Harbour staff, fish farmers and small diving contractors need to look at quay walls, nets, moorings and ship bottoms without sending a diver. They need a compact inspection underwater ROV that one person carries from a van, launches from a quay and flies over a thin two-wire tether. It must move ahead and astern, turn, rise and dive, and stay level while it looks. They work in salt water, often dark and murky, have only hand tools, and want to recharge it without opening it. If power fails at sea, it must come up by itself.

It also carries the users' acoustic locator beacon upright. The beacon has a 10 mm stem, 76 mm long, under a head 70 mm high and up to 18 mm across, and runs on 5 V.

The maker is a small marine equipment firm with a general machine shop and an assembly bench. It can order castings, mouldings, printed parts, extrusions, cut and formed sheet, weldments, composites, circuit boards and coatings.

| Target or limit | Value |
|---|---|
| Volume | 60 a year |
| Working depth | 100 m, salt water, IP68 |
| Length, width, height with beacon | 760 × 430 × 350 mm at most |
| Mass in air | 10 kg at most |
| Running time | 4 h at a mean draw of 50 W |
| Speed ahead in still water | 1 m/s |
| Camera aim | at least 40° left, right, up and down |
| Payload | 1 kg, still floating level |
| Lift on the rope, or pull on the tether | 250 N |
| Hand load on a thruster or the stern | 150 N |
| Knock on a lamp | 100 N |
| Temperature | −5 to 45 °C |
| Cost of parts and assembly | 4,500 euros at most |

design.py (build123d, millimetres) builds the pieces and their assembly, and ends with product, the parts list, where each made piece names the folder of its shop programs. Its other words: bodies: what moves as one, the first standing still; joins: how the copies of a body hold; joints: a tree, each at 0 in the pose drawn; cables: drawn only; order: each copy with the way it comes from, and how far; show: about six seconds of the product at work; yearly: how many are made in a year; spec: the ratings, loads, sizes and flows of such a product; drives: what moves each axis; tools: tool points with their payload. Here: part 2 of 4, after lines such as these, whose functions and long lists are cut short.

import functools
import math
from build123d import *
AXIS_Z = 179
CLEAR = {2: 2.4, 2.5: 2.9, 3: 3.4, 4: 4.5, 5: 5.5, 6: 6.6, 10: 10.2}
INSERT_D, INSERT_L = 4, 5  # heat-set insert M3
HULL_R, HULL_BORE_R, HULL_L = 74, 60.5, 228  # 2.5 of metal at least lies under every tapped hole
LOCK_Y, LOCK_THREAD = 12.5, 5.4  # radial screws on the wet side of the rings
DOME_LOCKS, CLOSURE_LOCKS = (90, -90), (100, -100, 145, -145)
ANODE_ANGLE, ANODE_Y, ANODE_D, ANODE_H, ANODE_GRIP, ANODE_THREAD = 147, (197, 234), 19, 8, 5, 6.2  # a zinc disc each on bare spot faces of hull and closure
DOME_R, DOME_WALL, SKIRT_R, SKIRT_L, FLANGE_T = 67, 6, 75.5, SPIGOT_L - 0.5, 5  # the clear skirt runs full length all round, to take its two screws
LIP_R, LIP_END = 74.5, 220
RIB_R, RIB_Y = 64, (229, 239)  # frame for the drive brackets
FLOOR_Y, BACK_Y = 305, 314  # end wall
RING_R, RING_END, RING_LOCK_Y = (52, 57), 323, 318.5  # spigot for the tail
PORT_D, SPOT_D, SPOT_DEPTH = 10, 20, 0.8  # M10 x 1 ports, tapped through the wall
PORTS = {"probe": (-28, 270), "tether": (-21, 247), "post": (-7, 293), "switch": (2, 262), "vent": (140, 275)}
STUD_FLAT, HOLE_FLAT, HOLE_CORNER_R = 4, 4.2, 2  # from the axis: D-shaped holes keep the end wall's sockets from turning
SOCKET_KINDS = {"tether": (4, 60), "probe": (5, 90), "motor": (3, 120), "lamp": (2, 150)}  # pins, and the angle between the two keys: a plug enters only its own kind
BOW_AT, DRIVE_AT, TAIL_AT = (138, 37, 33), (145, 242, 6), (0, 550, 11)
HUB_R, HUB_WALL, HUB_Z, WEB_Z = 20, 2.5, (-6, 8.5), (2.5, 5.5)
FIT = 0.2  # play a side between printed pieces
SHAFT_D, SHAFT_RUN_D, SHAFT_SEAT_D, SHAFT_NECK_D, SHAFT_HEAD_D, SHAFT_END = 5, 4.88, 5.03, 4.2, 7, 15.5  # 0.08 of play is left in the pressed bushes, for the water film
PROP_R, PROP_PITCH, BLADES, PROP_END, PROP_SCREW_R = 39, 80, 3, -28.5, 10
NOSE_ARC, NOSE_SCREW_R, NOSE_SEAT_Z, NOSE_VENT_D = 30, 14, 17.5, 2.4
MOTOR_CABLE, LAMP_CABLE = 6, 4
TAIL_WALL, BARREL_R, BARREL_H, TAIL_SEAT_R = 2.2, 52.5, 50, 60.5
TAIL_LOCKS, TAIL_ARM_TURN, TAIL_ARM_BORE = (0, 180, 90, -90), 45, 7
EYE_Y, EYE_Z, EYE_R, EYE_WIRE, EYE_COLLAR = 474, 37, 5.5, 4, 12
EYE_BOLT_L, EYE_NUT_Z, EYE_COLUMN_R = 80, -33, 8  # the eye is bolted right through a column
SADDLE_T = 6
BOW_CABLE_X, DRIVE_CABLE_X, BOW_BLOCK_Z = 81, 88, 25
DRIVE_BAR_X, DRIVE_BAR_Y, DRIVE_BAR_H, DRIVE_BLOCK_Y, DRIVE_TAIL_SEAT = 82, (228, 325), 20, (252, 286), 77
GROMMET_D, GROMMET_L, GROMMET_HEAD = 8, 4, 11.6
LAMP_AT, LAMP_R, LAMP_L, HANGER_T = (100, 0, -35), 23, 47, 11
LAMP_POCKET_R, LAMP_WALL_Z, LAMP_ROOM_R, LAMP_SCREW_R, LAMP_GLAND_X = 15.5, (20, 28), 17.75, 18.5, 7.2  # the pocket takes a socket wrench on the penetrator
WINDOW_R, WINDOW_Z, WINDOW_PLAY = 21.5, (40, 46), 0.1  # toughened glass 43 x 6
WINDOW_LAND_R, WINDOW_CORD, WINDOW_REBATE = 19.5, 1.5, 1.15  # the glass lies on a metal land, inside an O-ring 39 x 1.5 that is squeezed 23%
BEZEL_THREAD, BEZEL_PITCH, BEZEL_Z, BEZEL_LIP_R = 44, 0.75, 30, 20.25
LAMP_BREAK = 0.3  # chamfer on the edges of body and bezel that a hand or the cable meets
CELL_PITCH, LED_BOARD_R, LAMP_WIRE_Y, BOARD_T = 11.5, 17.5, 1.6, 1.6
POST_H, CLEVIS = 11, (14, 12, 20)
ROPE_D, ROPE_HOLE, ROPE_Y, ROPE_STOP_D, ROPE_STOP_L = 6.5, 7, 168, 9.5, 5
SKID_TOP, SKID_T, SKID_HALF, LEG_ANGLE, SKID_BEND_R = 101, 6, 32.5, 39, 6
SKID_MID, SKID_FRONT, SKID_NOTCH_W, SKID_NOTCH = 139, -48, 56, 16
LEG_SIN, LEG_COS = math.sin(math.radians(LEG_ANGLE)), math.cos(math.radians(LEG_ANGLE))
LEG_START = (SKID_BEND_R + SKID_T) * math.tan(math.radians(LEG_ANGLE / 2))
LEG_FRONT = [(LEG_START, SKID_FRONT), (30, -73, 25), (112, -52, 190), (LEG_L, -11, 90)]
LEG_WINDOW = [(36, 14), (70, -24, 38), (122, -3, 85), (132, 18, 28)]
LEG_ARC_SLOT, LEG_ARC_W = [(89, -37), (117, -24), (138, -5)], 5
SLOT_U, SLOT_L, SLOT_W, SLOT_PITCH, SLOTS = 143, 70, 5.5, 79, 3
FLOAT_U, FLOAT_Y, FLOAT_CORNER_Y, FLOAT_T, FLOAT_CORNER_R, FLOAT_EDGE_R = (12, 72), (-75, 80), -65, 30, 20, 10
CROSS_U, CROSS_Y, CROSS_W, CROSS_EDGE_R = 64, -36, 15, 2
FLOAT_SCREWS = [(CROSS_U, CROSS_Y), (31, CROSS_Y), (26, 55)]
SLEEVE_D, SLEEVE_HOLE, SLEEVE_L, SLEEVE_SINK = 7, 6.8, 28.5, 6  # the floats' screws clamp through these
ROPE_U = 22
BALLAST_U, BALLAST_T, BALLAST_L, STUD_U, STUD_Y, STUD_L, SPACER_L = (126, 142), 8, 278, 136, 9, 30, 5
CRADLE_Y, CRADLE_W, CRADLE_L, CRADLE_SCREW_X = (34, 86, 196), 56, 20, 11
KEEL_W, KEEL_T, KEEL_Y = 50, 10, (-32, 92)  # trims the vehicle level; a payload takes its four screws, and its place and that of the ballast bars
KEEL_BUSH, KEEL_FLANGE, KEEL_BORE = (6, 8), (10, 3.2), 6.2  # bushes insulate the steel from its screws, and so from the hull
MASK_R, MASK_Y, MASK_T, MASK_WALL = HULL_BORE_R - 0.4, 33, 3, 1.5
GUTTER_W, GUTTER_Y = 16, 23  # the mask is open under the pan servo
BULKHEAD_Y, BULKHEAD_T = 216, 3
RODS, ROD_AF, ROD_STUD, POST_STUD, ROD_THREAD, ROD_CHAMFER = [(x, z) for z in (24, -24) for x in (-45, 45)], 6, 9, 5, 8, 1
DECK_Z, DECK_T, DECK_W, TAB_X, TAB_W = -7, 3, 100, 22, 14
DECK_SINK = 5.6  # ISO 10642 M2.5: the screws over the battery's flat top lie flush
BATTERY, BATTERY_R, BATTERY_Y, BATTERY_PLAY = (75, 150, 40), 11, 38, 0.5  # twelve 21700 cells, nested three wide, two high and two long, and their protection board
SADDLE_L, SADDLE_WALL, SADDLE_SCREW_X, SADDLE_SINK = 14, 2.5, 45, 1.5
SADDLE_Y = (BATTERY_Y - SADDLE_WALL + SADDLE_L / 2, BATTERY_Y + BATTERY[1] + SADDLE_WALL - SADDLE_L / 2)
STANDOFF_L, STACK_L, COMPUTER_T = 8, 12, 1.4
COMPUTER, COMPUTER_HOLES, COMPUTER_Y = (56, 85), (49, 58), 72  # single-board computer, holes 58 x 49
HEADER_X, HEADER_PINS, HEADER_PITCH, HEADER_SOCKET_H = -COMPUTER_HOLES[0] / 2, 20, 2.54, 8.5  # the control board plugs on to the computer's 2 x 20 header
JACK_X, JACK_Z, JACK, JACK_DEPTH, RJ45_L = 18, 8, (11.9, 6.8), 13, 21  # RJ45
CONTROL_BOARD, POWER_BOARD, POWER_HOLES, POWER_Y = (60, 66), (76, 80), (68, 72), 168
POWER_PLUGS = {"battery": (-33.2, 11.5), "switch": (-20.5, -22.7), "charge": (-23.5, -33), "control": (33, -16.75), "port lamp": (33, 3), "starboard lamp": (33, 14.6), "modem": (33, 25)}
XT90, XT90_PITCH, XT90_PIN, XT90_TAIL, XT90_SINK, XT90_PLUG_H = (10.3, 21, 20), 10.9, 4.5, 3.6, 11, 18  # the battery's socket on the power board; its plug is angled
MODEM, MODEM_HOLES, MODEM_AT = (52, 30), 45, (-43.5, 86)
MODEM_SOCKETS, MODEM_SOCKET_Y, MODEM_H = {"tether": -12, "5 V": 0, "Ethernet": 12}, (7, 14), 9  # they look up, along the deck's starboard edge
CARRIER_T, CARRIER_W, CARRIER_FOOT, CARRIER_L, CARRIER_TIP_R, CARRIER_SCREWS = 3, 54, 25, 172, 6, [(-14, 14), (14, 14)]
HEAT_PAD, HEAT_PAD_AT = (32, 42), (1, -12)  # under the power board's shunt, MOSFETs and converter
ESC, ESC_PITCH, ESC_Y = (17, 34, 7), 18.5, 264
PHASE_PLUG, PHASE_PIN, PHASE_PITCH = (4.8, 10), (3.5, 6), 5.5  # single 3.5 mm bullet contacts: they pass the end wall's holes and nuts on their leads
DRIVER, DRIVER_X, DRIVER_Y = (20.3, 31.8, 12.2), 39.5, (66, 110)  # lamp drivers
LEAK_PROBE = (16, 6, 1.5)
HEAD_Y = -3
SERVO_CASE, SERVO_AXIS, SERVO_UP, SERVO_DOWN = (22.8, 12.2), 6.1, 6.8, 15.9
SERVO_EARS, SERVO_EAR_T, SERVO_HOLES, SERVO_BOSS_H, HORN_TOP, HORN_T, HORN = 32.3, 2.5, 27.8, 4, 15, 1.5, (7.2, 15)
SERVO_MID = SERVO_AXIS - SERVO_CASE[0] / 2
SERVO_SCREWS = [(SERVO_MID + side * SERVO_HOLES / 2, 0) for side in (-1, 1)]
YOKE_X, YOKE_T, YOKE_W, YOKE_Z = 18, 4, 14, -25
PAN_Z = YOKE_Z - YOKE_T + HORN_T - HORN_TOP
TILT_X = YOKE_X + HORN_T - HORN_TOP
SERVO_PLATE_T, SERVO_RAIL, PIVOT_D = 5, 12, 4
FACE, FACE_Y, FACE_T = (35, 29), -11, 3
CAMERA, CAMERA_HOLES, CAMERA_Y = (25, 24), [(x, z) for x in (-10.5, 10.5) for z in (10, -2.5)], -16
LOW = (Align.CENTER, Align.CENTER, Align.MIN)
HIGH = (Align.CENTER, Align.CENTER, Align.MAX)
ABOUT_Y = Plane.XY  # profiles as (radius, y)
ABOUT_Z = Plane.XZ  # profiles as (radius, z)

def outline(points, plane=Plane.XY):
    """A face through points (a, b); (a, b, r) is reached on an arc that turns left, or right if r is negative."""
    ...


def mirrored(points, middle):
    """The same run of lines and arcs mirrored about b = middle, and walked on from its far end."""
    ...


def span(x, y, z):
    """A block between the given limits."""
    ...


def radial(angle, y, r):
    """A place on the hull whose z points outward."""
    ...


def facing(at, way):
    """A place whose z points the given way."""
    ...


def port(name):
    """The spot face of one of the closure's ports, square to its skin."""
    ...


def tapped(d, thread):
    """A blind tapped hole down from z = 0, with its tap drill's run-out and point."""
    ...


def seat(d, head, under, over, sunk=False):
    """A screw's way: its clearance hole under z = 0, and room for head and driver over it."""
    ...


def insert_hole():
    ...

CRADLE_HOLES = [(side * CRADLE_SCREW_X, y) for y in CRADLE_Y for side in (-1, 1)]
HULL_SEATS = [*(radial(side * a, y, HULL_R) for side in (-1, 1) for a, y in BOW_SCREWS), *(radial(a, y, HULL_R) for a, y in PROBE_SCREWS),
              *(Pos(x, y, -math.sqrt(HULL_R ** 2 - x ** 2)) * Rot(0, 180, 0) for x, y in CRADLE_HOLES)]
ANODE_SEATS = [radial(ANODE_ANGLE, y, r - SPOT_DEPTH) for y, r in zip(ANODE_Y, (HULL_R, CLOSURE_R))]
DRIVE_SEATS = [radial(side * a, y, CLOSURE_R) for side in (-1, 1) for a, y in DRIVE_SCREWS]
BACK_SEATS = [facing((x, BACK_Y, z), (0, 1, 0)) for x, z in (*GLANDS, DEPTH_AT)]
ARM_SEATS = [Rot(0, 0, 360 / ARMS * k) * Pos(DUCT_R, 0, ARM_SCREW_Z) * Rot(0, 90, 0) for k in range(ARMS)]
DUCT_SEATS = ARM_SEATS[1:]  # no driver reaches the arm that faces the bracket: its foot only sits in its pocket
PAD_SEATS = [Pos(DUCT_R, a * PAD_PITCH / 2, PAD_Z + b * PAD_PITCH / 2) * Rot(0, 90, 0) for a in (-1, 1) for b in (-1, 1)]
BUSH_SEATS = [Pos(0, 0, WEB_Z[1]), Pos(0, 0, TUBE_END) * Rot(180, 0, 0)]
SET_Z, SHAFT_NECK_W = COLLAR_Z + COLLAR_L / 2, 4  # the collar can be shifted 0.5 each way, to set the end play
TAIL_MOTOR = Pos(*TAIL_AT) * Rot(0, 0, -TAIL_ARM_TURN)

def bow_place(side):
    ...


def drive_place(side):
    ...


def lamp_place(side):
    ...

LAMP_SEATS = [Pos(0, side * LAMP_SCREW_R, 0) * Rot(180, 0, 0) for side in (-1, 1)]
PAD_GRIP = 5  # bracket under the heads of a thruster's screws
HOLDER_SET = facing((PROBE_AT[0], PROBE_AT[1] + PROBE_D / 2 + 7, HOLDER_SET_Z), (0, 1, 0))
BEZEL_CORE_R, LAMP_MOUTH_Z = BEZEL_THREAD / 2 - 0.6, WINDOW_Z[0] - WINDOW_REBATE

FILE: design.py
LAMP_OUTSIDE = [(LAMP_R - 2, 0), (LAMP_R, 2, 2), (LAMP_R, BEZEL_Z - LAMP_BREAK), (LAMP_R - LAMP_BREAK, BEZEL_Z), (BEZEL_CORE_R, BEZEL_Z), (BEZEL_CORE_R, BEZEL_Z + 2), (BEZEL_THREAD / 2, BEZEL_Z + 2),
                (BEZEL_THREAD / 2, LAMP_MOUTH_Z - 0.5), (BEZEL_THREAD / 2 - 0.5, LAMP_MOUTH_Z), (WINDOW_LAND_R, LAMP_MOUTH_Z), (WINDOW_LAND_R, WINDOW_Z[0])]
LAMP_INSIDE = [(LAMP_ROOM_R, WINDOW_Z[0]), (LAMP_ROOM_R, LAMP_WALL_Z[1]), (0, LAMP_WALL_Z[1])]
LAMP_POCKET = [(LAMP_POCKET_R, LAMP_WALL_Z[0]), (LAMP_POCKET_R, LAMP_BREAK), (LAMP_POCKET_R + LAMP_BREAK, 0)]
LAMP_THREAD = 6
CELLS = [(0, 0), *((CELL_PITCH * math.sin(k * math.pi / 3), CELL_PITCH * math.cos(k * math.pi / 3)) for k in range(6))]


def make_lamp_body():
    with BuildPart() as body:
        revolve(outline([*LAMP_OUTSIDE, *LAMP_INSIDE, (0, LAMP_WALL_Z[0]), *LAMP_POCKET], ABOUT_Z), Axis.Z)
        with Locations((LAMP_GLAND_X, 0, LAMP_WALL_Z[0])):
            Cylinder(6 / 2, LAMP_WALL_Z[1] - LAMP_WALL_Z[0], align=LOW, mode=Mode.SUBTRACT)
        with Locations(*LAMP_SEATS):
            add(tapped(3, LAMP_THREAD), mode=Mode.SUBTRACT)
    return body.part


BEZEL_BACK = BEZEL_Z + 0.3  # it seats on the glass, clear of the body's shoulder
BEZEL_OUTSIDE = [(LAMP_R - LAMP_BREAK, BEZEL_BACK), (LAMP_R, BEZEL_BACK + LAMP_BREAK), (LAMP_R, LAMP_L - 0.5), (LAMP_R - 0.5, LAMP_L)]
BEZEL_MOUTH = [(BEZEL_LIP_R + LAMP_BREAK, LAMP_L), (BEZEL_LIP_R, LAMP_L - LAMP_BREAK)]
BEZEL_BORE_R, BEZEL_THREAD_Z = WINDOW_R + WINDOW_PLAY, WINDOW_Z[0] + 1  # beyond its thread, the bore centres the glass


def make_lamp_bezel():
    with BuildPart() as bezel:
        revolve(outline([*BEZEL_OUTSIDE, *BEZEL_MOUTH, (BEZEL_LIP_R, WINDOW_Z[1]), (BEZEL_BORE_R, WINDOW_Z[1]), (BEZEL_BORE_R, BEZEL_THREAD_Z), (BEZEL_THREAD / 2, BEZEL_THREAD_Z),
                         (BEZEL_THREAD / 2, BEZEL_BACK)], ABOUT_Z), Axis.Z)
    return bezel.part


def make_lamp_window():
    with BuildPart() as window:
        Cylinder(WINDOW_R, WINDOW_Z[1] - WINDOW_Z[0])
        chamfer(window.edges().filter_by(GeomType.CIRCLE), 0.3)
    return window.part


def make_lamp_optic():
    height, mouth = WINDOW_Z[0] - 0.6 - LAMP_WALL_Z[1] - BOARD_T, CELL_PITCH / 2 - 0.5
    with BuildPart() as optic:
        with BuildSketch(Plane.XY.offset(height)):
            with Locations(*CELLS):
                RegularPolygon(CELL_PITCH / 2 + 0.02, 6, major_radius=False)
        extrude(amount=-1.2)
        with Locations(*CELLS):
            Cone(3.5, mouth + 0.3, height - 1, align=LOW)
            Cone(2.8, mouth, height, align=LOW, mode=Mode.SUBTRACT)
    return optic.part


def make_lamp_board():
    with BuildPart() as board:
        Cylinder(LED_BOARD_R, BOARD_T, align=LOW)
    return board.part


# Skid

def leg_place(side, u=0, y=0, h=0):
    """A place on a leg: z stands on its top face, and x runs toward port."""
    return Pos(side * SKID_HALF, 0, SKID_TOP) * Rot(0, side * LEG_ANGLE, 0) * Pos(side * u, y, h)


def both_ends(points):
    return [*points, *((u, 2 * SKID_MID - y) for u, y in points)]


def leg_blank():
    """One leg, flat, as (u, y)."""
    with BuildSketch() as leg:
        add(outline([*LEG_FRONT, *mirrored(LEG_FRONT, SKID_MID)]))
        add(outline([*LEG_WINDOW, *mirrored(LEG_WINDOW, SKID_MID)]), mode=Mode.SUBTRACT)
        for arc in (LEG_ARC_SLOT, both_ends(LEG_ARC_SLOT)[3:]):
            SlotArc(Edge.make_three_point_arc(*arc), LEG_ARC_W, mode=Mode.SUBTRACT)
        with Locations((SLOT_U, SKID_MID)):
            with GridLocations(0, SLOT_PITCH, 1, SLOTS):
                SlotOverall(SLOT_L, SLOT_W, rotation=90, mode=Mode.SUBTRACT)
        with Locations(*both_ends(FLOAT_SCREWS[:1]), *FLOAT_SCREWS[1:]):
            Circle(CLEAR[4] / 2, mode=Mode.SUBTRACT)
        with Locations(*both_ends([(STUD_U, STUD_Y)])):
            Circle(CLEAR[5] / 2, mode=Mode.SUBTRACT)
        with Locations((ROPE_U, ROPE_Y)):
            Circle(ROPE_D / 2 + 1, mode=Mode.SUBTRACT)
    return leg.sketch


def crown_blank():
    """The flat between the bends."""
    half = SKID_HALF - LEG_START
    front = [(-half, SKID_FRONT), (-SKID_NOTCH_W / 2, SKID_FRONT), (SKID_NOTCH_W / 2, SKID_FRONT, -(SKID_NOTCH_W ** 2 / 8 / SKID_NOTCH + SKID_NOTCH / 2)), (half, SKID_FRONT)]
    with BuildSketch() as crown:
        add(outline([*front, *mirrored(front, SKID_MID)]))
        with Locations(*CRADLE_HOLES):
            Circle(CLEAR[4] / 2, mode=Mode.SUBTRACT)
    return crown.sketch


def make_skid():
    half, centre_z = SKID_HALF - LEG_START, SKID_TOP - SKID_T - SKID_BEND_R
    with BuildPart() as skid:
        extrude(Plane(leg_place(1)) * leg_blank(), SKID_T, dir=(-LEG_SIN, 0, -LEG_COS))
        with BuildSketch(Plane.YZ.offset(half)):
            with Locations((SKID_MID, SKID_TOP - SKID_T / 2)):
                Rectangle(2 * (SKID_MID - SKID_FRONT), SKID_T)
        revolve(axis=Axis((half, 0, centre_z), (0, 1, 0)), revolution_arc=LEG_ANGLE)
        mirror(about=Plane.YZ)
        extrude(Plane.XY.offset(SKID_TOP) * crown_blank(), SKID_T, dir=(0, 0, -1))
    return skid.part


def float_blank():
    with BuildSketch() as blank:
        Polygon((FLOAT_U[0], FLOAT_Y[0]), (FLOAT_U[1], FLOAT_CORNER_Y), (FLOAT_U[1], FLOAT_Y[1]), (FLOAT_U[0], FLOAT_Y[1]), align=None)
        fillet(blank.vertices().sort_by(Axis.Y)[0], FLOAT_CORNER_R)
    return blank.sketch


@functools.cache
def make_port_float():
    with BuildPart() as block:
        extrude(float_blank(), FLOAT_T)
        rim = block.edges().group_by(Axis.Z)[-1]
        fillet([e for e in rim if e.center().X < FLOAT_U[1] - 1 and e.center().Y < FLOAT_Y[1] - 1], FLOAT_EDGE_R)
        with Locations(*[(u, y, FLOAT_T) for u, y in FLOAT_SCREWS]):
            CounterSinkHole(SLEEVE_HOLE / 2, 9 / 2, counter_sink_angle=90)
    return block.part


def make_starboard_float():
    with BuildPart() as block:
        add(mirror(make_port_float(), Plane.YZ, mode=Mode.PRIVATE))
    return block.part


def make_float_sleeve():
    with BuildPart() as sleeve:
        Cylinder(SLEEVE_D / 2, SLEEVE_L, align=HIGH)
        CounterSinkHole(CLEAR[4] / 2, SLEEVE_SINK / 2, counter_sink_angle=90)
    return sleeve.part


CROSS_END = leg_place(1, CROSS_U, 0, -SKID_T).position
CROSS_SEATS = [Pos(side * CROSS_END.X, 0, 0) * Rot(0, side * LEG_ANGLE, 0) for side in (-1, 1)]
CROSS_BOLT = facing((0, -CROSS_W / 2, 0), (0, -1, 0))


def make_crossbar():
    with BuildPart() as bar:
        with BuildSketch(Plane.YZ):
            RectangleRounded(CROSS_W, CROSS_W, CROSS_EDGE_R)
        extrude(amount=CROSS_END.X + CROSS_W, both=True)
        with Locations(*CROSS_SEATS):
            Box(60, 60, 30, align=LOW, mode=Mode.SUBTRACT)
        with Locations(*CROSS_SEATS, CROSS_BOLT):
            Cylinder(4 / 2, 2 * CROSS_W + 2, mode=Mode.SUBTRACT)
    return bar.part


BALLAST_W = BALLAST_U[1] - BALLAST_U[0]
BALLAST_SINK = 11.2  # ISO 10642 M5
BALLAST_SEATS = [facing((STUD_U - sum(BALLAST_U) / 2, side * (SKID_MID - STUD_Y), -BALLAST_T / 2), (0, 0, -1)) for side in (-1, 1)]


def make_ballast_bar():
    with BuildPart() as bar:
        Box(BALLAST_W, BALLAST_L, BALLAST_T)
        with Locations(*BALLAST_SEATS):
            add(seat(5, BALLAST_SINK, BALLAST_T, 1, sunk=True), mode=Mode.SUBTRACT)
    return bar.part


KEEL_HOLES = [(x, y - sum(KEEL_Y) / 2) for x, y in CRADLE_HOLES[:4]]


def make_keel_weight():
    with BuildPart() as weight:
        Box(KEEL_W, KEEL_Y[1] - KEEL_Y[0], KEEL_T)
        with Locations(*KEEL_HOLES):
            Cylinder(KEEL_BORE / 2, KEEL_T, mode=Mode.SUBTRACT)
    return weight.part


def make_keel_bush():
    with BuildPart() as bush:
        Cylinder(KEEL_FLANGE[0] / 2, KEEL_FLANGE[1], align=LOW)
        Cylinder(KEEL_BUSH[0] / 2, KEEL_BUSH[1], align=HIGH)
        Cylinder(4.2 / 2, 3 * KEEL_BUSH[1], mode=Mode.SUBTRACT)
    return bush.part


CRADLE_RISE = AXIS_Z - SKID_TOP
CRADLE_H = CRADLE_RISE - math.sqrt(HULL_R ** 2 - (CRADLE_W / 2 - 2) ** 2)
CRADLE_PROFILE = [(-CRADLE_W / 2, 0), (CRADLE_W / 2, 0), (CRADLE_W / 2, CRADLE_H), (CRADLE_W / 2 - 2, CRADLE_H), (2 - CRADLE_W / 2, CRADLE_H, -HULL_R), (-CRADLE_W / 2, CRADLE_H)]


def make_cradle():
    with BuildPart() as cradle:
        extrude(outline(CRADLE_PROFILE, Plane.XZ), CRADLE_L / 2, both=True)
        with GridLocations(2 * CRADLE_SCREW_X, 0, 2, 1):
            Cylinder(CLEAR[4] / 2, 30, mode=Mode.SUBTRACT)
    return cradle.part


# Electronics tray

DECK_TOP = DECK_Z + DECK_T
BOARD_Z = DECK_TOP + STANDOFF_L
CONTROL_Z = BOARD_Z + COMPUTER_T + STACK_L
PAN_SERVO = Pos(0, HEAD_Y, PAN_Z) * Rot(0, 0, -90)
TILT_SERVO = Pos(TILT_X, HEAD_Y, 0) * Rot(0, 90, 0) * Rot(0, 0, -90)
MASK_SLOTS = [(10, 1, 18, 3), (-35, 1, 9, 5.5), (35, 1, 9, 5.5)]  # for the ribbon and the servos' plugs: x, z, width, height


def corners(size, y=0):
    return [(a * size[0] / 2, y + b * size[1] / 2) for a in (-1, 1) for b in (-1, 1)]


def tab_slots():
    with Locations((0, DECK_Z + DECK_T / 2)):
        with GridLocations(2 * TAB_X, 0, 2, 1):
            Rectangle(TAB_W + 2 * FIT, DECK_T + 2 * FIT, mode=Mode.SUBTRACT)


def servo_window(side):
    """Window and pilot holes for a servo whose ears lie on z = 0. The window is open toward one side (y), so that the servo slides in with its lead under the plate."""
    with Locations((SERVO_MID, side * SERVO_CASE[1] / 4, 0)):
        Box(SERVO_CASE[0] + 0.5, 1.5 * SERVO_CASE[1] + 0.5, SERVO_PLATE_T + 0.5, align=HIGH, mode=Mode.SUBTRACT)
    with Locations(*SERVO_SCREWS):
        Cylinder(0.8, SERVO_PLATE_T + 0.5, align=HIGH, mode=Mode.SUBTRACT)


def make_camera_bulkhead():
    back = MASK_Y - MASK_T
    with BuildPart() as mask:
        revolve(outline([(MASK_R - MASK_WALL, 1), (MASK_R - 0.5, 1), (MASK_R, 2), (MASK_R, MASK_Y), (0, MASK_Y), (0, back), (MASK_R - MASK_WALL, back)], ABOUT_Y), Axis.Y)
        add(span((-GUTTER_W / 2, GUTTER_W / 2), (0, GUTTER_Y), (-MASK_R, PAN_Z)), mode=Mode.SUBTRACT)
        with BuildSketch(Plane.XY.offset(PAN_Z)):  # shelf for the pan servo
            with Locations((-1, (back + HEAD_Y - 12) / 2)):
                RectangleRounded(2 * SERVO_RAIL, back - HEAD_Y + 14, 1)
        extrude(amount=-SERVO_PLATE_T)
        with Locations(PAN_SERVO):
            servo_window(1)
            with Locations((*SERVO_SCREWS[0], -PAN_Z)):  # a driver reaches the rear screw from above
                Cylinder(3, MASK_R + 1, align=LOW, mode=Mode.SUBTRACT)
        with BuildSketch(Plane.XZ.offset(-MASK_Y)):
            Circle(MASK_R + 1)
            with Locations(*RODS):
                Circle(CLEAR[3] / 2, mode=Mode.SUBTRACT)
            tab_slots()
            for x, z, w, h in MASK_SLOTS:
                with Locations((x, z)):
                    RectangleRounded(w, h, 1.4, mode=Mode.SUBTRACT)
        sieve = extrude(amount=MASK_T, mode=Mode.PRIVATE)
        add(span((-70, 70), (back, MASK_Y), (-70, 70)).cut(sieve), mode=Mode.SUBTRACT)
    return mask.part


def bulkhead_blank():
    with BuildSketch() as blank:
        Circle(MASK_R)
        with Locations((0, 25)):
            RectangleRounded(72, 46, 14, mode=Mode.SUBTRACT)
        with Locations((0, DECK_TOP - FIT)):  # the heat bridge runs through over the sill
            RectangleRounded(72, 24, 2, align=(Align.CENTER, Align.MIN), mode=Mode.SUBTRACT)
        with Locations((-49, 0), (49, 0)):
            RectangleRounded(13, 28, 6, mode=Mode.SUBTRACT)
        with Locations(*RODS):
            Circle(CLEAR[3] / 2, mode=Mode.SUBTRACT)
        tab_slots()
    return blank.sketch


def make_rear_bulkhead():
    with BuildPart() as bulkhead:
        extrude(bulkhead_blank(), BULKHEAD_T)
    return bulkhead.part


DECK_HOLES = [*corners(COMPUTER_HOLES, COMPUTER_Y), *corners(POWER_HOLES, POWER_Y), *((MODEM_AT[0], MODEM_AT[1] + end * MODEM_HOLES / 2) for end in (-1, 1))]
DECK_SEATS = [facing((x, y, 0), (0, 0, -1)) for x, y in DECK_HOLES[:4]]
SADDLE_HOLES = [(side * SADDLE_SCREW_X, y) for y in SADDLE_Y for side in (-1, 1)]


def deck_blank():
    middle, length = (MASK_Y + BULKHEAD_Y) / 2, BULKHEAD_Y - MASK_Y
    with BuildSketch() as blank:
        with Locations((0, middle)):
            Rectangle(DECK_W, length - 2 * FIT)
            with GridLocations(2 * TAB_X, 0, 2, 1):
                Rectangle(TAB_W, length + 2 * MASK_T)
        with Locations((-DECK_W / 2, BULKHEAD_Y), (DECK_W / 2, BULKHEAD_Y)):  # the battery's leads come up here
            RectangleRounded(22, 40, 4, mode=Mode.SUBTRACT)
        with Locations((-DECK_W / 2, BULKHEAD_Y)):
            RectangleRounded(39.6, 14, 2, mode=Mode.SUBTRACT)
        with Locations(*DECK_HOLES):
            Circle(CLEAR[2.5] / 2, mode=Mode.SUBTRACT)
        with Locations(*SADDLE_HOLES[:2]):
            Circle(CLEAR[3] / 2, mode=Mode.SUBTRACT)
        with Locations(*SADDLE_HOLES[2:]):  # the rear saddle is pushed up to the pack
            SlotCenterToCenter(3, CLEAR[3], rotation=90, mode=Mode.SUBTRACT)
    return blank.sketch


def make_deck():
    with BuildPart() as deck:
        extrude(deck_blank(), DECK_T)
        with Locations(*DECK_SEATS):
            add(seat(2.5, DECK_SINK, DECK_T, 1, sunk=True), mode=Mode.SUBTRACT)
    return deck.part


BATTERY_TOP = DECK_Z - 2


def make_battery_saddle():
    """An end cap for the battery, closed toward -y; it hangs on the lower rods and screws to the deck."""
    w, _, h = BATTERY
    with BuildPart() as cap:
        with BuildSketch(Plane.XZ):
            with Locations((0, (DECK_Z + BATTERY_TOP - h - SADDLE_WALL) / 2)):
                RectangleRounded(w + 2 * SADDLE_WALL, DECK_Z - BATTERY_TOP + h + SADDLE_WALL, BATTERY_R + SADDLE_WALL)
            with Locations((0, DECK_Z - 12)):
                RectangleRounded(2 * SADDLE_SCREW_X + 14, 24, 3)
        extrude(amount=SADDLE_L / 2, both=True)
        with Locations(*[facing((x, end * SADDLE_L / 2, z), (0, end, 0)) for x, z in RODS[2:] for end in (-1, 1)]):
            CounterSinkHole(ROD_AF / 2 + 0.7, ROD_AF / 2 + 0.7 + SADDLE_SINK, SADDLE_L, 90)
        with BuildSketch(Plane.XZ.offset(SADDLE_L / 2 - SADDLE_WALL)):
            with Locations((0, BATTERY_TOP - h / 2)):
                RectangleRounded(w + 2 * BATTERY_PLAY, h + 2 * BATTERY_PLAY, BATTERY_R + BATTERY_PLAY)
        extrude(amount=-SADDLE_L, mode=Mode.SUBTRACT)
        with BuildSketch(Plane.XZ):
            with Locations((0, BATTERY_TOP - h / 2)):
                RectangleRounded(w - 14, h - 14, 5)
        extrude(amount=SADDLE_L, both=True, mode=Mode.SUBTRACT)
        with Locations((-SADDLE_SCREW_X, 0, DECK_Z), (SADDLE_SCREW_X, 0, DECK_Z)):
            insert_hole()
    return cap.part


ROD_L, POST_L = BULKHEAD_Y - MASK_Y, FLOOR_Y - BULKHEAD_Y - BULKHEAD_T
ROD_RELIEF_D, ROD_RELIEF_W, ROD_CORNER_R = 2.3, 1.5, 3.6


def hexagon_rod(length, stud):
    """A spacer from z = 0 up, tapped at its top, with a stud under it."""
    with BuildPart() as rod:
        with BuildSketch():
            RegularPolygon(ROD_AF / 2, 6, major_radius=False)
        extrude(amount=length)
        revolve(outline([(ROD_CORNER_R - ROD_CHAMFER, length), (ROD_CORNER_R, length - ROD_CHAMFER), (ROD_CORNER_R, length)], ABOUT_Z), Axis.Z, mode=Mode.SUBTRACT)
        revolve(outline([(0, 0), (ROD_RELIEF_D / 2, 0), (ROD_RELIEF_D / 2, -ROD_RELIEF_W), (1.5, -ROD_RELIEF_W), (1.5, 0.4 - stud), (1.1, -stud), (0, -stud)], ABOUT_Z), Axis.Z)
        with Locations((0, 0, length)):
            add(tapped(3, ROD_THREAD), mode=Mode.SUBTRACT)
    return rod.part


def make_tray_rod():
    return hexagon_rod(ROD_L, ROD_STUD)


def make_tray_post():
    return hexagon_rod(POST_L, POST_STUD)

def make_heat_bridge():
    """Carries the speed controllers and runs on under the power board; it leads the heat of both into the closure's wetted end wall (at y = 0)."""
    t = CARRIER_T
    with BuildPart() as bridge:
        extrude(outline([(-CARRIER_L, 0), (-2 * t, 0), (0, 2 * t, 2 * t), (0, CARRIER_FOOT), (-t, CARRIER_FOOT), (-t, 2 * t), (-2 * t, t, -t), (-CARRIER_L, t)], Plane.YZ), CARRIER_W / 2, both=True)
        fillet(bridge.edges().filter_by(Axis.Z).group_by(Axis.Y)[0], CARRIER_TIP_R)
        with Locations(*[facing((x, 0, z - DECK_TOP), (0, 1, 0)) for x, z in CARRIER_SCREWS]):
            Cylinder(CLEAR[3] / 2, 3 * t, mode=Mode.SUBTRACT)
    return bridge.part


def make_heat_pad():
    """As it lies squeezed between the heat bridge and the power board."""
    with BuildPart() as pad:
        Box(*HEAT_PAD, STANDOFF_L - CARRIER_T, align=LOW)
    return pad.part


def bare_board(size, holes, pins=()):
    with BuildPart() as board:
        with BuildSketch():
            RectangleRounded(*size, 2)
            with Locations(*corners(holes)):
                Circle(2.7 / 2, mode=Mode.SUBTRACT)
            for place in pins:
                with Locations(place):
                    Circle(XT90_TAIL / 2 + 0.1, mode=Mode.SUBTRACT)
        extrude(amount=BOARD_T)
    return board.part


XT90_POLES = [(0, end * XT90_PITCH / 2) for end in (-1, 1)]  # plus, minus


def make_power_board():
    return bare_board(POWER_BOARD, POWER_HOLES, [(POWER_PLUGS["battery"][0], POWER_PLUGS["battery"][1] + y) for _, y in XT90_POLES])


def xt90_outline(inset=0):
    """Its two bevelled corners key it."""
    with BuildSketch() as body:
        Rectangle(XT90[0] - 2 * inset, XT90[1] - 2 * inset)
        chamfer(body.vertices().group_by(Axis.Y)[-1], 3 - 0.6 * inset)
    return body.sketch


def make_battery_socket():
    with BuildPart() as socket:
        extrude(xt90_outline(), XT90[2])
        extrude(Plane.XY.offset(XT90[2]) * xt90_outline(0.8), -XT90_SINK, mode=Mode.SUBTRACT)
        with Locations(*XT90_POLES):
            Cylinder(XT90_PIN / 2 + 0.02, XT90[2] - 1, align=LOW)  # split pins, which spring in their sockets
            Cylinder(XT90_TAIL / 2, BOARD_T + 1.5, align=HIGH)
    return socket.part


def make_battery_plug():
    """As it sits in its socket, whose mouth is at z = 0; its leads leave toward +y."""
    with BuildPart() as plug:
        extrude(xt90_outline(0.9), 0.5 - XT90_SINK)
        Box(XT90[0], XT90[1], XT90_PLUG_H, align=LOW)
        chamfer(plug.edges().group_by(Axis.Z)[-1], 1)
        with Locations(*XT90_POLES):
            Cylinder(XT90_PIN / 2, XT90_SINK, align=HIGH, mode=Mode.SUBTRACT)
    return plug.part


def make_control_board():
    return bare_board(CONTROL_BOARD, COMPUTER_HOLES)


COMPUTER_FRONT = -COMPUTER_HOLES[1] / 2 - 3.5
JACK_MOUTH = Pos(JACK_X, COMPUTER_FRONT + COMPUTER[1] + 2, JACK_Z)
LATCH_W, LATCH_T, LATCH_BARB, LATCH_Y = 3.2, 0.7, 0.5, (-4, -1.5)


def make_computer():
    front, aft = COMPUTER_FRONT, COMPUTER_FRONT + COMPUTER[1]
    with BuildPart() as computer:
        with BuildSketch():
            with Locations((0, front + COMPUTER[1] / 2)):
                RectangleRounded(*COMPUTER, 3)
            with Locations(*corners(COMPUTER_HOLES)):
                Circle(2.7 / 2, mode=Mode.SUBTRACT)
        extrude(amount=COMPUTER_T)
        add(span((JACK_X - 8, JACK_X + 8), (aft - 18, aft + 2), (COMPUTER_T, 15)))  # Ethernet
        with Locations(JACK_MOUTH):
            Box(JACK[0], 2 * JACK_DEPTH, JACK[1], mode=Mode.SUBTRACT)
            add(span((-LATCH_W, LATCH_W), (LATCH_Y[0] - FIT, LATCH_Y[1] + 0.05), (0, JACK[1] / 2 + 1)), mode=Mode.SUBTRACT)
        for x in (-19, -1):
            add(span((x - 7, x + 7), (aft - 15, aft + 2), (COMPUTER_T, 17)))  # USB
        with Locations((HEADER_X, 0, COMPUTER_T)):  # header; its pins are drawn as far as the control board's socket, and go 5 further
            Box(2 * HEADER_PITCH, HEADER_PINS * HEADER_PITCH, 2.5, align=LOW)
            with GridLocations(HEADER_PITCH, HEADER_PITCH, 2, HEADER_PINS):
                Box(0.64, 0.64, STACK_L - HEADER_SOCKET_H, align=LOW)
        add(span((-9, 5), (-12, 2), (COMPUTER_T, 7)))  # processor with its heat sink
        add(span((5, 27), (10, 14), (COMPUTER_T, 7)))  # camera socket
    return computer.part


def make_ethernet_plug():
    """As it sits in the jack, whose mouth is at y = 0."""
    w, h, back = JACK[0] - FIT, JACK[1] - FIT, RJ45_L - JACK_DEPTH
    with BuildPart() as plug:
        add(span((-w / 2, w / 2), (-JACK_DEPTH, back), (-h / 2, h / 2)))
        add(span((-LATCH_W, LATCH_W), (2 - JACK_DEPTH, back), (h / 2 - LATCH_T - 1, h / 2)), mode=Mode.SUBTRACT)
        extrude(outline([(1 - JACK_DEPTH, h / 2 - LATCH_T), (4, h / 2 - LATCH_T), (4, h / 2), (LATCH_Y[1], h / 2), (LATCH_Y[1], JACK[1] / 2 + LATCH_BARB), (LATCH_Y[0], h / 2), (1 - JACK_DEPTH, h / 2)],
                        Plane.YZ), LATCH_W / 2, both=True)  # latch
    return plug.part


def make_modem():
    with BuildPart() as modem:
        with BuildSketch():
            RectangleRounded(*MODEM, 2)
            with GridLocations(MODEM_HOLES, 0, 2, 1):
                Circle(2.7 / 2, mode=Mode.SUBTRACT)
        extrude(amount=BOARD_T)
        add(span((-6, 6), (-10, 2), (BOARD_T, 4)))
        for x in MODEM_SOCKETS.values():
            add(span((x - 4.5, x + 4.5), MODEM_SOCKET_Y, (BOARD_T, MODEM_H)))
    return modem.part


def make_battery():
    with BuildPart() as pack:
        with BuildSketch(Plane.XZ):
            RectangleRounded(BATTERY[0], BATTERY[2], BATTERY_R)
        extrude(amount=-BATTERY[1])
    return pack.part


PHASE_SOCKETS = [Pos(k * PHASE_PITCH, -ESC[1] / 2, ESC[2] / 2) * Rot(90, 0, 0) for k in (-1, 0, 1)]  # they look toward the closure's mouth


def make_speed_controller():
    with BuildPart() as controller:
        Box(*ESC, align=LOW)
        fillet(controller.edges().group_by(Axis.Z)[-1].filter_by(Axis.Y), 2)
        with Locations(*PHASE_SOCKETS):
            Cylinder(PHASE_PIN[0] / 2, PHASE_PIN[1] + 0.5, align=HIGH, mode=Mode.SUBTRACT)
    return controller.part


def make_phase_plug():
    with BuildPart() as plug:
        Cylinder(PHASE_PLUG[0] / 2, PHASE_PLUG[1], align=LOW)
        Cylinder(PHASE_PIN[0] / 2 + 0.02, PHASE_PIN[1], align=HIGH)  # a split pin, which springs in its socket
        chamfer(plug.edges().sort_by(Axis.Z)[0], 0.6)
    return plug.part


def make_lamp_driver():
    with BuildPart() as driver:
        Box(*DRIVER, align=LOW)
        fillet(driver.edges().filter_by(Axis.Z), 1)
    return driver.part


def make_leak_probe():
    with BuildPart() as probe:
        Box(*LEAK_PROBE, align=LOW)
    return probe.part


# Camera head: built about the crossing of its axes

def make_servo_case():
    with BuildPart() as case:
        with Locations((SERVO_MID, 0, -SERVO_DOWN)):
            Box(*SERVO_CASE, SERVO_UP + SERVO_DOWN, align=LOW)
        fillet(case.edges().filter_by(Axis.Z), 0.6)
        with BuildSketch():
            with Locations((SERVO_MID, 0)):
                RectangleRounded(SERVO_EARS, SERVO_CASE[1], 1)
            with Locations(*SERVO_SCREWS):
                Circle(1.1, mode=Mode.SUBTRACT)
        extrude(amount=SERVO_EAR_T)
        with Locations((0, 0, SERVO_UP)):
            Cylinder(5.8, SERVO_BOSS_H, align=LOW)
            with Locations((-6.6, 0)):
                Cylinder(2.8, SERVO_BOSS_H, align=LOW)
        with Locations((0, 0, SERVO_UP + SERVO_BOSS_H)):
            Cylinder(2.45, 4, align=HIGH, mode=Mode.SUBTRACT)
    return case.part


def horn_blank(play=0):
    """The horn's hub and its arm, which points to +x."""
    with BuildSketch() as blank:
        with Locations((HORN[1] / 2 - HORN[0] / 4, 0)):
            SlotOverall(HORN[1] + HORN[0] / 2 + 2 * play, HORN[0] + 2 * play)
    return blank.sketch


def make_servo_output():
    collar = SERVO_UP + SERVO_BOSS_H
    with BuildPart() as output:
        with Locations((0, 0, collar - 4)):
            Cylinder(2.4, 5, align=LOW)
        with Locations((0, 0, collar + 0.2)):
            Cylinder(HORN[0] / 2, HORN_TOP - collar - 1, align=LOW)
        extrude(Plane.XY.offset(HORN_TOP - HORN_T) * horn_blank(), HORN_T)
        with Locations((0, 0, HORN_TOP)):
            Cylinder(1, 5, align=HIGH, mode=Mode.SUBTRACT)
    return output.part


PAN_HORN, TILT_HORN = PAN_SERVO * Rot(0, 0, 90), TILT_SERVO * Rot(0, 0, 90)
HEAD = Pos(0, HEAD_Y, 0)
PIVOT = facing((0.5 - YOKE_X, 0, 0), (-1, 0, 0))


def make_yoke():
    with BuildPart() as yoke:
        with BuildSketch(Plane.YZ):
            Circle(YOKE_W / 2)
            Rectangle(YOKE_W, YOKE_T - YOKE_Z, align=(Align.CENTER, Align.MAX))
        extrude(amount=YOKE_X + YOKE_T, both=True)
        add(span((-YOKE_X, YOKE_X), (-YOKE_W, YOKE_W), (YOKE_Z, YOKE_W)), mode=Mode.SUBTRACT)
        extrude(Plane.XY.offset(YOKE_Z - YOKE_T) * horn_blank(FIT), HORN_T, mode=Mode.SUBTRACT)  # the horns' arms key the yoke
        add(span((YOKE_X, YOKE_X + HORN_T), (-HORN[0] / 2 - FIT, HORN[0] / 2 + FIT), (-HORN[1] - 0.5, YOKE_W)), mode=Mode.SUBTRACT)
        with Locations((0, 0, YOKE_Z), facing((YOKE_X + YOKE_T, 0, 0), (1, 0, 0))):
            Cylinder(CLEAR[2] / 2, YOKE_T, align=HIGH, mode=Mode.SUBTRACT)
        with Locations(PIVOT):
            Cylinder(PIVOT_D / 2 + 0.15, 2 * YOKE_T, align=LOW, mode=Mode.SUBTRACT)
    return yoke.part


def make_camera_cradle():
    servo = HEAD.inverse() * TILT_SERVO
    with BuildPart() as cradle:
        with BuildSketch(Plane.XZ.offset(-FACE_Y)):
            with Locations((0, 1.5)):
                RectangleRounded(*FACE, 3)
        extrude(amount=FACE_T)
        add(span((TILT_X - SERVO_PLATE_T, TILT_X), (FACE_Y, 22.5), (-9, SERVO_RAIL)))
        with BuildSketch(Plane.YZ.offset(0.5 - YOKE_X)):
            Circle(6)
            Rectangle(-FACE_Y, 12, align=(Align.MAX, Align.CENTER))
        extrude(amount=INSERT_L + 0.5)
        with Locations(servo):
            servo_window(1)
        with Locations(PIVOT):
            insert_hole()
        with Locations(*[facing((x, CAMERA_Y, z), (0, -1, 0)) for x, z in CAMERA_HOLES]):
            Cylinder(2.2, FACE_Y - FACE_T - CAMERA_Y + 0.5, align=HIGH)
            Cylinder(0.8, FACE_Y - CAMERA_Y + 1, align=HIGH, mode=Mode.SUBTRACT)
    return cradle.part


def make_camera():
    with BuildPart() as camera:
        with BuildSketch():
            RectangleRounded(CAMERA[0] + 1, CAMERA[1] + 2, 2)
            with Locations(*CAMERA_HOLES):
                Circle(1.1, mode=Mode.SUBTRACT)
        extrude(amount=1)
        add(span((-4.3, 4.3), (-4.3, 4.3), (1, 4.5)))
        add(span((-4.5, 4.5), (5.5, 9.5), (1, 2.5)))
        add(span((-9.5, 9.5), (-13, -8), (1, 3.5)))  # ribbon socket
        Cylinder(3.6, 6.5, align=LOW)
        with Locations((0, 0, 6.5)):
            Cone(1.2, 2.6, 1, align=HIGH, mode=Mode.SUBTRACT)
    return camera.part


# Bulkhead fittings: z outward from the face that they seal on

GLAND_SEAL, GLAND_CORD = 11, 1.5  # O-ring 11 x 1.5


def fitting_base(across, height, stud, hexagon=True):
    """Head, O-ring groove and M10 x 1 stud."""
    with BuildPart() as base:
        with BuildSketch():
            RegularPolygon(across / 2, 6, major_radius=False) if hexagon else Circle(across / 2)
        extrude(amount=height)
        with BuildSketch():
            Circle(GLAND_SEAL / 2 + GLAND_CORD + 0.25)
            Circle(GLAND_SEAL / 2 - 0.25, mode=Mode.SUBTRACT)
        extrude(amount=0.8 * GLAND_CORD, mode=Mode.SUBTRACT)
        Cylinder(PORT_D / 2, stud, align=HIGH)
    return base.part


GLAND_STUD, PORT_STUD, SOCKET_H, SOCKET_D, SOCKET_FLATS, COUPLING_Z, PLUG_H, SHORT_PLUG_H = 16, 10, 16, 14, 17, 8, 50, 34


def make_depth_sensor():
    with BuildPart() as sensor:
        add(fitting_base(16, 6, GLAND_STUD))
        Cylinder(4, 9, align=LOW)
        with Locations((0, 0, 9)):
            Cylinder(1.6, 2, align=HIGH, mode=Mode.SUBTRACT)
    return sensor.part


def keys(kind):
    return [Rot(0, 0, a) * Pos(5, 0, SOCKET_H) for a in (0, SOCKET_KINDS[kind][1])]


def make_socket(kind, flat=False):
    with BuildPart() as socket:
        add(fitting_base(19, COUPLING_Z, GLAND_STUD, hexagon=False))
        Box(20, SOCKET_FLATS, 3 * GLAND_STUD, mode=Mode.INTERSECT)  # spanner flats
        if flat:
            add(span((STUD_FLAT, PORT_D), (-PORT_D, PORT_D), (-GLAND_STUD, 0)), mode=Mode.SUBTRACT)
        with Locations((0, 0, SOCKET_H)):
            Cylinder(SOCKET_D / 2, SOCKET_H - COUPLING_Z, align=HIGH)
            Cylinder(5, 6, align=HIGH, mode=Mode.SUBTRACT)
            with PolarLocations(2.6, SOCKET_KINDS[kind][0]):
                Cylinder(0.8, 9, align=HIGH, mode=Mode.SUBTRACT)  # contacts; the plugs' pins are left out
        with Locations(*keys(kind)):
            Box(1.6, 1.6, 6, align=HIGH, mode=Mode.SUBTRACT)
    return socket.part


def grip(r, z, count):
    """Flutes round a ring or knob, between two heights."""
    with Locations((0, 0, z[0])):
        with PolarLocations(r + 0.6, count):
            Cylinder(1, z[1] - z[0], align=LOW, mode=Mode.SUBTRACT)


CAP_TOP = SOCKET_H + 2.5


def make_socket_cap():
    with BuildPart() as cap:
        with BuildSketch(Plane.XY.offset(COUPLING_Z + 0.5)):
            RegularPolygon(9.7, 12)
        extrude(amount=CAP_TOP - COUPLING_Z - 0.5)
        chamfer(cap.edges().group_by(Axis.Z)[-1], 0.8)
        revolve(outline([(0, 0), (2, 0), (2, CAP_TOP + 1.4), (3, CAP_TOP + 1.4), (3, CAP_TOP + 2.4), (0, CAP_TOP + 2.4)], ABOUT_Z), Axis.Z)  # stud for the lanyard
        Cylinder(SOCKET_D / 2, SOCKET_H, align=LOW, mode=Mode.SUBTRACT)
    return cap.part


def make_plug():
    with BuildPart() as plug:
        revolve(outline([(0, SOCKET_H - 5), (4.9, SOCKET_H - 5), (4.9, SOCKET_H), (6.5, SOCKET_H), (6.5, SOCKET_H + 1), (5.5, SOCKET_H + 1), (5.5, SOCKET_H + 3), (7.5, SOCKET_H + 3),
                         (7.5, 32), (5.8, PLUG_H - 3), (3.5, PLUG_H), (0, PLUG_H)], ABOUT_Z), Axis.Z)
        with Locations(*keys("probe")):
            Box(1.2, 1.4, 5, align=HIGH)
    return plug.part


def make_plug_ring():
    with BuildPart() as coupling:
        revolve(outline([(SOCKET_D / 2, COUPLING_Z + 2), (9.5, COUPLING_Z + 2), (9.5, SOCKET_H + 2.8), (5.6, SOCKET_H + 2.8), (5.6, SOCKET_H + 1), (SOCKET_D / 2, SOCKET_H + 1)], ABOUT_Z), Axis.Z)
        grip(9.5, (COUPLING_Z, SOCKET_H + 3), 16)
    return coupling.part


def make_short_plug(kind):  # plug and locking ring as one
    with BuildPart() as plug:
        revolve(outline([(0, SOCKET_H - 5), (4.9, SOCKET_H - 5), (4.9, SOCKET_H), (SOCKET_D / 2, SOCKET_H), (SOCKET_D / 2, COUPLING_Z + 2), (9.5, COUPLING_Z + 2), (9.5, SOCKET_H + 3),
                         (7.5, SOCKET_H + 3), (7.5, SHORT_PLUG_H - 6), (4.5, SHORT_PLUG_H), (0, SHORT_PLUG_H)], ABOUT_Z), Axis.Z)
        with Locations(*keys(kind)):
            Box(1.2, 1.4, 5, align=HIGH)
    return plug.part


def make_relief_valve():
    with BuildPart() as valve:
        add(fitting_base(16, 6, PORT_STUD))
        with Locations((0, 0, 10)):
            Cylinder(6.5, 8)
            with PolarLocations(6.5, 4):  # the gas leaves here
                Cylinder(1.8, 5, rotation=(0, 90, 0), mode=Mode.SUBTRACT)
    return valve.part


def make_switch():
    with BuildPart() as switch:
        with Locations((0, 0, 2.5)):
            Cylinder(8.5, 5, align=LOW)
        grip(8.5, (2, 8), 18)
        add(fitting_base(16, 2.5, PORT_STUD))
    return switch.part


def make_bridle_post():
    with BuildPart() as post:
        add(fitting_base(15.5, 2.5, PORT_STUD, hexagon=False))
        with BuildSketch(Plane.XY.offset(2.5)):
            RegularPolygon(5.5, 6, major_radius=False)
        extrude(amount=POST_H - 2.5)
        Cylinder(5 / 2, POST_H + 6, align=LOW)
    return post.part


CLEVIS_EYE_Z = 14
ROPE_STOP_SEAT = facing((-CLEVIS[0] / 2, 0, CLEVIS_EYE_Z), (-1, 0, 0))  # for the sleeve crimped on the rope's end


def make_bridle_eye():
    r = ROPE_STOP_D / 2
    with BuildPart() as eye:
        drilled = revolve(outline([(0, 0), (r, 0), (r, -ROPE_STOP_L), (0, -ROPE_STOP_L - 0.6 * r)], ABOUT_Z), Axis.Z, mode=Mode.PRIVATE)
        Box(*CLEVIS, align=LOW)
        with Locations(Rot(180, 0, 0)):
            Cylinder(5 / 2, CLEVIS_EYE_Z, align=HIGH, mode=Mode.SUBTRACT)
        with Locations(facing((0, 0, CLEVIS_EYE_Z), (1, 0, 0))):
            Cylinder(ROPE_HOLE / 2, 2 * CLEVIS[0], mode=Mode.SUBTRACT)
        with Locations(ROPE_STOP_SEAT):
            add(drilled, mode=Mode.SUBTRACT)
    return eye.part


def make_tether_eye():
    with BuildPart() as eye:
        Cone(EYE_COLLAR / 2, EYE_COLLAR / 2 - 1.5, EYE_WIRE - 0.5, align=LOW)
        Cylinder(5 / 2, EYE_BOLT_L, align=HIGH)
        with Locations((0, 0, EYE_R + EYE_WIRE / 2 + 0.3)):
            Torus(EYE_R, EYE_WIRE / 2, rotation=(90, 0, 0))
    return eye.part


def make_lamp_gland():
    with BuildPart() as gland:
        with BuildSketch():
            RegularPolygon(5.5, 6, major_radius=False)
        extrude(amount=4)
        with BuildSketch():
            Circle(4.7)
            Circle(3.3, mode=Mode.SUBTRACT)
        extrude(amount=0.8, mode=Mode.SUBTRACT)
        Cylinder(3.2, 10, align=LOW)
        Cylinder(6 / 2, 7, align=HIGH)
    return gland.part


def make_grommet():
    with BuildPart() as grommet:
        Cylinder(GROMMET_HEAD / 2, 4, align=LOW)
        fillet(grommet.edges().sort_by(Axis.Z)[-1], 2)
        Cylinder(GROMMET_D / 2 + 0.1, GROMMET_L, align=HIGH)
        Cylinder(MOTOR_CABLE / 2 + 0.2, 20, mode=Mode.SUBTRACT)
    return grommet.part


# Standard parts

KEY = {2: 1.5, 2.5: 2, 3: 2.5, 4: 3}


def shank(d, length):
    return [(d / 2, 0.12 * d - length), (0.38 * d, -length), (0, -length)]


def hexagon_socket(z, across, depth):
    with BuildSketch(Plane.XY.offset(z)) as socket:
        RegularPolygon(across / 2, 6, major_radius=False)
    extrude(socket.sketch, -depth, mode=Mode.SUBTRACT)


def cross_recess(z, d):
    with Locations((0, 0, z), Pos(0, 0, z) * Rot(0, 0, 90)):
        Box(d, d / 4, d / 3, align=HIGH, mode=Mode.SUBTRACT)


def make_cap_screw(d, length):  # ISO 4762
    r = {2: 3.8, 2.5: 4.5, 3: 5.5, 4: 7}[d] / 2
    with BuildPart() as screw:
        revolve(outline([(0, d), (r - 0.1 * d, d), (r, 0.9 * d), (r, 0), (d / 2, 0), *shank(d, length)], ABOUT_Z), Axis.Z)
        hexagon_socket(d, KEY[d], 0.55 * d)
    return screw.part


def make_button_screw(d, length):  # ISO 7380
    r, top = 0.95 * d, 0.55 * d
    with BuildPart() as screw:
        revolve(outline([(0, top), (0.39 * d, top), (r, 0.08 * d, -1.1 * d), (r, 0), (d / 2, 0), *shank(d, length)], ABOUT_Z), Axis.Z)
        hexagon_socket(top, d / 2 + 0.5, 0.33 * d)
    return screw.part


def make_hexagon_screw(length):  # ISO 4017 M4
    with BuildPart() as screw:
        with BuildSketch():
            RegularPolygon(7 / 2, 6, major_radius=False)
        extrude(amount=2.8)
        revolve(outline([(0, 2.8), (3.5, 2.8), (4.1, 2.35), (4.1, 0.45), (3.5, 0), (0, 0)], ABOUT_Z), Axis.Z, mode=Mode.INTERSECT)
        revolve(outline([(0, 0), (2, 0), *shank(4, length)], ABOUT_Z), Axis.Z)
    return screw.part


def make_countersunk_screw(d, length):  # ISO 10642
    with BuildPart() as screw:
        revolve(outline([(0, 0), (1.12 * d, 0), (d / 2, -0.62 * d), *shank(d, length)], ABOUT_Z), Axis.Z)
        hexagon_socket(0, d / 2 + 0.5, 0.44 * d)
    return screw.part


def make_arm_screw():
    with BuildPart() as screw:
        revolve(outline([(0, 0), (3, 0), (1.5, -1.5), *shank(3, 10)], ABOUT_Z), Axis.Z)
        cross_recess(0, 3)
    return screw.part


def make_pan_screw(length):
    with BuildPart() as screw:
        revolve(outline([(0, 1.4), (1.1, 1.4), (1.75, 0.6), (1.75, 0), (1, 0), *shank(2, length)], ABOUT_Z), Axis.Z)
        cross_recess(1.4, 2)
    return screw.part


def make_pivot_screw():
    grip = YOKE_T + 1
    with BuildPart() as screw:
        revolve(outline([(0, grip + 2.5), (3.5, grip + 2.5), (3.5, grip), (PIVOT_D / 2, grip), (PIVOT_D / 2, 0), (1.5, 0), *shank(3, 4)], ABOUT_Z), Axis.Z)
        hexagon_socket(grip + 2.5, 2, 1.5)
    return screw.part


def make_set_screw(d, length):  # ISO 4026
    with BuildPart() as screw:
        revolve(outline([(0, 0), (d / 2, 0), *shank(d, length)], ABOUT_Z), Axis.Z)
        hexagon_socket(0, d / 2, 1.2)
    return screw.part


def make_sleeve(bore, outside, length, align=LOW):  # washers, spacers and inserts
    with BuildPart() as sleeve:
        Cylinder(outside / 2, length, align=align)
        Cylinder(bore / 2, length, align=align, mode=Mode.SUBTRACT)
    return sleeve.part


def make_nut(d, across, height, collar=0):  # also a standoff, tapped through
    with BuildPart() as nut:
        with BuildSketch():
            RegularPolygon(across / 2, 6, major_radius=False)
        extrude(amount=height)
        if collar:
            with Locations((0, 0, height)):
                Cone(0.47 * across, 0.4 * across, collar, align=LOW)
        Cylinder(d / 2, 2 * height + collar, align=LOW, mode=Mode.SUBTRACT)
    return nut.part


def make_stack_standoff():
    with BuildPart() as standoff:
        with BuildSketch():
            RegularPolygon(2.5, 6, major_radius=False)
        extrude(amount=STACK_L)
        Cylinder(2.5 / 2, 6, align=HIGH)
        with Locations((0, 0, STACK_L)):
            Cylinder(2.5 / 2, 7, align=HIGH, mode=Mode.SUBTRACT)
    return standoff.part


def make_o_ring(middle_r, cord):
    with BuildPart() as o_ring:
        Torus(middle_r, cord / 2)
    return o_ring.part


# Places in the product

HULL = Pos(0, 0, AXIS_Z)
SIDES = (-1, 1)  # starboard, port
FLIP = Rot(180, 0, 0)
FORWARD, AFT = Rot(90, 0, 0), Rot(-90, 0, 0)  # turn z toward the bow or the stern
THRUSTERS = {"starboard bow thruster": HULL * bow_place(-1), "port bow thruster": HULL * bow_place(1), "starboard drive thruster": HULL * drive_place(-1),
             "port drive thruster": HULL * drive_place(1), "tail thruster": HULL * TAIL_MOTOR}
MOTORS = list(THRUSTERS.values())
DUCTS = MOTORS[:4]
ROTORS = [motor * Rot(0, 0, turn) for motor, turn in zip(MOTORS, (15, 5, 52, 0, 0))]
RIGHT_HANDED, LEFT_HANDED = (0, 2, 4), (1, 3)  # paired propellers cancel their torque
LAMPS = [HULL * lamp_place(side) for side in SIDES]
PORT = {name: HULL * port(name) for name in PORTS}
BACK = [HULL * place for place in BACK_SEATS]
MOTOR_SOCKETS, LAMP_SOCKETS = BACK[:len(MOTORS)], BACK[len(MOTORS):-1]
ESCS = [Pos(x, ESC_Y, DECK_TOP) * (Pos(0, 0, CARRIER_T) if up else Rot(0, 180, 0)) for x, up in ((-ESC_PITCH, 0), (ESC_PITCH, 0), (-ESC_PITCH, 1), (ESC_PITCH, 1), (0, 1))]
BULKHEAD_BACK = BULKHEAD_Y + BULKHEAD_T
MODEM_PLACE = Pos(*MODEM_AT, BOARD_Z) * Rot(0, 0, 90)
POWER_PLACE = Pos(0, POWER_Y, BOARD_Z)
BATTERY_SOCKET = POWER_PLACE * Pos(*POWER_PLUGS["battery"], BOARD_T)
LEAK_PLACES = [PAN_SERVO * Pos(SERVO_MID + 2, 0, -SERVO_DOWN) * FLIP, Pos(0, RIB_Y[1], -RIB_R - 3.3) * AFT]  # at the lowest points fore and aft
DECK_POSTS = [HULL * Pos(x, y, DECK_TOP) for x, y in DECK_HOLES]
ETHERNET = Pos(0, COMPUTER_Y, BOARD_Z) * JACK_MOUTH
SERVOS = [HULL * PAN_SERVO, HULL * TILT_SERVO]
FLOAT_SEATS = [leg_place(side, u, y, FLOAT_T) for u, y in FLOAT_SCREWS for side in SIDES]
STUDS = [leg_place(side, u, y) for side in SIDES for u, y in both_ends([(STUD_U, STUD_Y)])]
CROSSBARS = [Pos(0, CROSS_Y, CROSS_END.Z), Pos(0, 2 * SKID_MID - CROSS_Y, CROSS_END.Z) * Rot(0, 0, 180)]
REAR_CROSS_SEATS = [leg_place(side, CROSS_U, 2 * SKID_MID - CROSS_Y) for side in SIDES]
WASHER_T = 0.8
KEEL_SEATS = [Pos(x, y, SKID_TOP - SKID_T - KEEL_T) * FLIP for x, y in CRADLE_HOLES[:4]]
CRADLE_SEATS = [Pos(x, y, SKID_TOP - SKID_T) * FLIP for x, y in CRADLE_HOLES[4:]]
EYE_NUT_SEAT = HULL * Pos(0, EYE_Y, EYE_NUT_Z) * FLIP
DOME_SEATS = [HULL * radial(a, LOCK_Y, SKIRT_R) for a in DOME_LOCKS]
WASHERS = [*DOME_SEATS, *CRADLE_SEATS, *REAR_CROSS_SEATS, CROSSBARS[0] * CROSS_BOLT, *(place * Pos(0, 0, -FLOAT_T - SKID_T) * FLIP for place in FLOAT_SEATS[2:])]
ON_WASHER = Pos(0, 0, WASHER_T)
GROMMETS = [*(HULL * Pos(side * BOW_CABLE_X, BOW_AT[1], BOW_BLOCK_Z) for side in SIDES), *(HULL * Pos(side * DRIVE_CABLE_X, DRIVE_BLOCK_Y[0], DRIVE_AT[2]) * FORWARD for side in SIDES)]

# Small parts that go in along their own z, each kind in the order of its copies
AT = {
    "Arm screw": [*(duct * place for duct in DUCTS for place in DUCT_SEATS), *(MOTORS[-1] * place for place in ARM_SEATS)],
    "Nose screw": [motor * Pos(0, side * NOSE_SCREW_R, NOSE_SEAT_Z) for motor in MOTORS for side in SIDES],
    "Nose insert": [motor * Pos(0, side * NOSE_SCREW_R, HUB_Z[1]) for motor in MOTORS for side in SIDES],
    "Pad insert": [duct * place for duct in DUCTS for place in PAD_SEATS],
    "Pad screw": [duct * place * Pos(0, 0, PAD_GRIP) for duct in DUCTS for place in PAD_SEATS],
    "Bush": [motor * place for motor in MOTORS for place in BUSH_SEATS],
    "Collar screw": [rotor * facing((-SHAFT_NECK_D / 2 - 4, 0, SET_Z), (-1, 0, 0)) for rotor in ROTORS],
    "Propeller screw": [rotor * Pos(side * PROP_SCREW_R, 0, PROP_END) * FLIP for rotor in ROTORS for side in SIDES],
    "Insert": [HULL * HOLDER_SET, HULL * HEAD * PIVOT, *(HULL * Pos(x, y, DECK_Z) for x, y in SADDLE_HOLES)],
    "Dome screw": [place * ON_WASHER for place in DOME_SEATS],
    "Closure screw": [HULL * radial(a, HULL_L - LOCK_Y, LIP_R) for a in CLOSURE_LOCKS],
    "Tail screw": [HULL * radial(a, RING_LOCK_Y, TAIL_SEAT_R) for a in TAIL_LOCKS[:2]],
    "Tail side screw": [HULL * radial(90 * side, RING_LOCK_Y, DRIVE_TAIL_SEAT) for side in SIDES],
    "Bracket screw": [HULL * place * Pos(0, 0, SADDLE_T) for place in (*HULL_SEATS[:-len(CRADLE_HOLES)], *DRIVE_SEATS)],
    "Lamp screw": [lamp * place * Pos(0, 0, HANGER_T) for lamp in LAMPS for place in LAMP_SEATS],
    "Probe screw": [HULL * HOLDER_SET * Pos(0, 0, 1)],
    "Washer": WASHERS,
    "Anode": [HULL * place for place in ANODE_SEATS],
    "Anode screw": [HULL * place * Pos(0, 0, ANODE_GRIP) for place in ANODE_SEATS],
    "Keel bush": KEEL_SEATS,
    "Keel screw": [place * Pos(0, 0, KEEL_FLANGE[1]) for place in KEEL_SEATS],
    "Skid screw": [place * ON_WASHER for place in (*CRADLE_SEATS, *REAR_CROSS_SEATS)],
    "Accessory screw": [CROSSBARS[0] * CROSS_BOLT * ON_WASHER],
    "Float sleeve": [place * Pos(0, 0, SLEEVE_L - FLOAT_T) for place in FLOAT_SEATS],
    "Float screw": FLOAT_SEATS,
    "Float nut": [place * ON_WASHER for place in WASHERS[-4:]],
    "Ballast screw": [place * Pos(0, 0, -SKID_T - BALLAST_T) * FLIP for place in STUDS],
    "Ballast spacer": STUDS,
    "Ballast washer": [place * Pos(0, 0, SPACER_L) for place in STUDS],
    "Ballast nut": [place * Pos(0, 0, SPACER_L + 1) for place in STUDS],
    "Eye washer": [EYE_NUT_SEAT],
    "Eye nut": [EYE_NUT_SEAT * Pos(0, 0, 1)],
    "Penetrator nut": [place * Pos(0, 0, FLOOR_Y - BACK_Y) * FLIP for place in BACK],
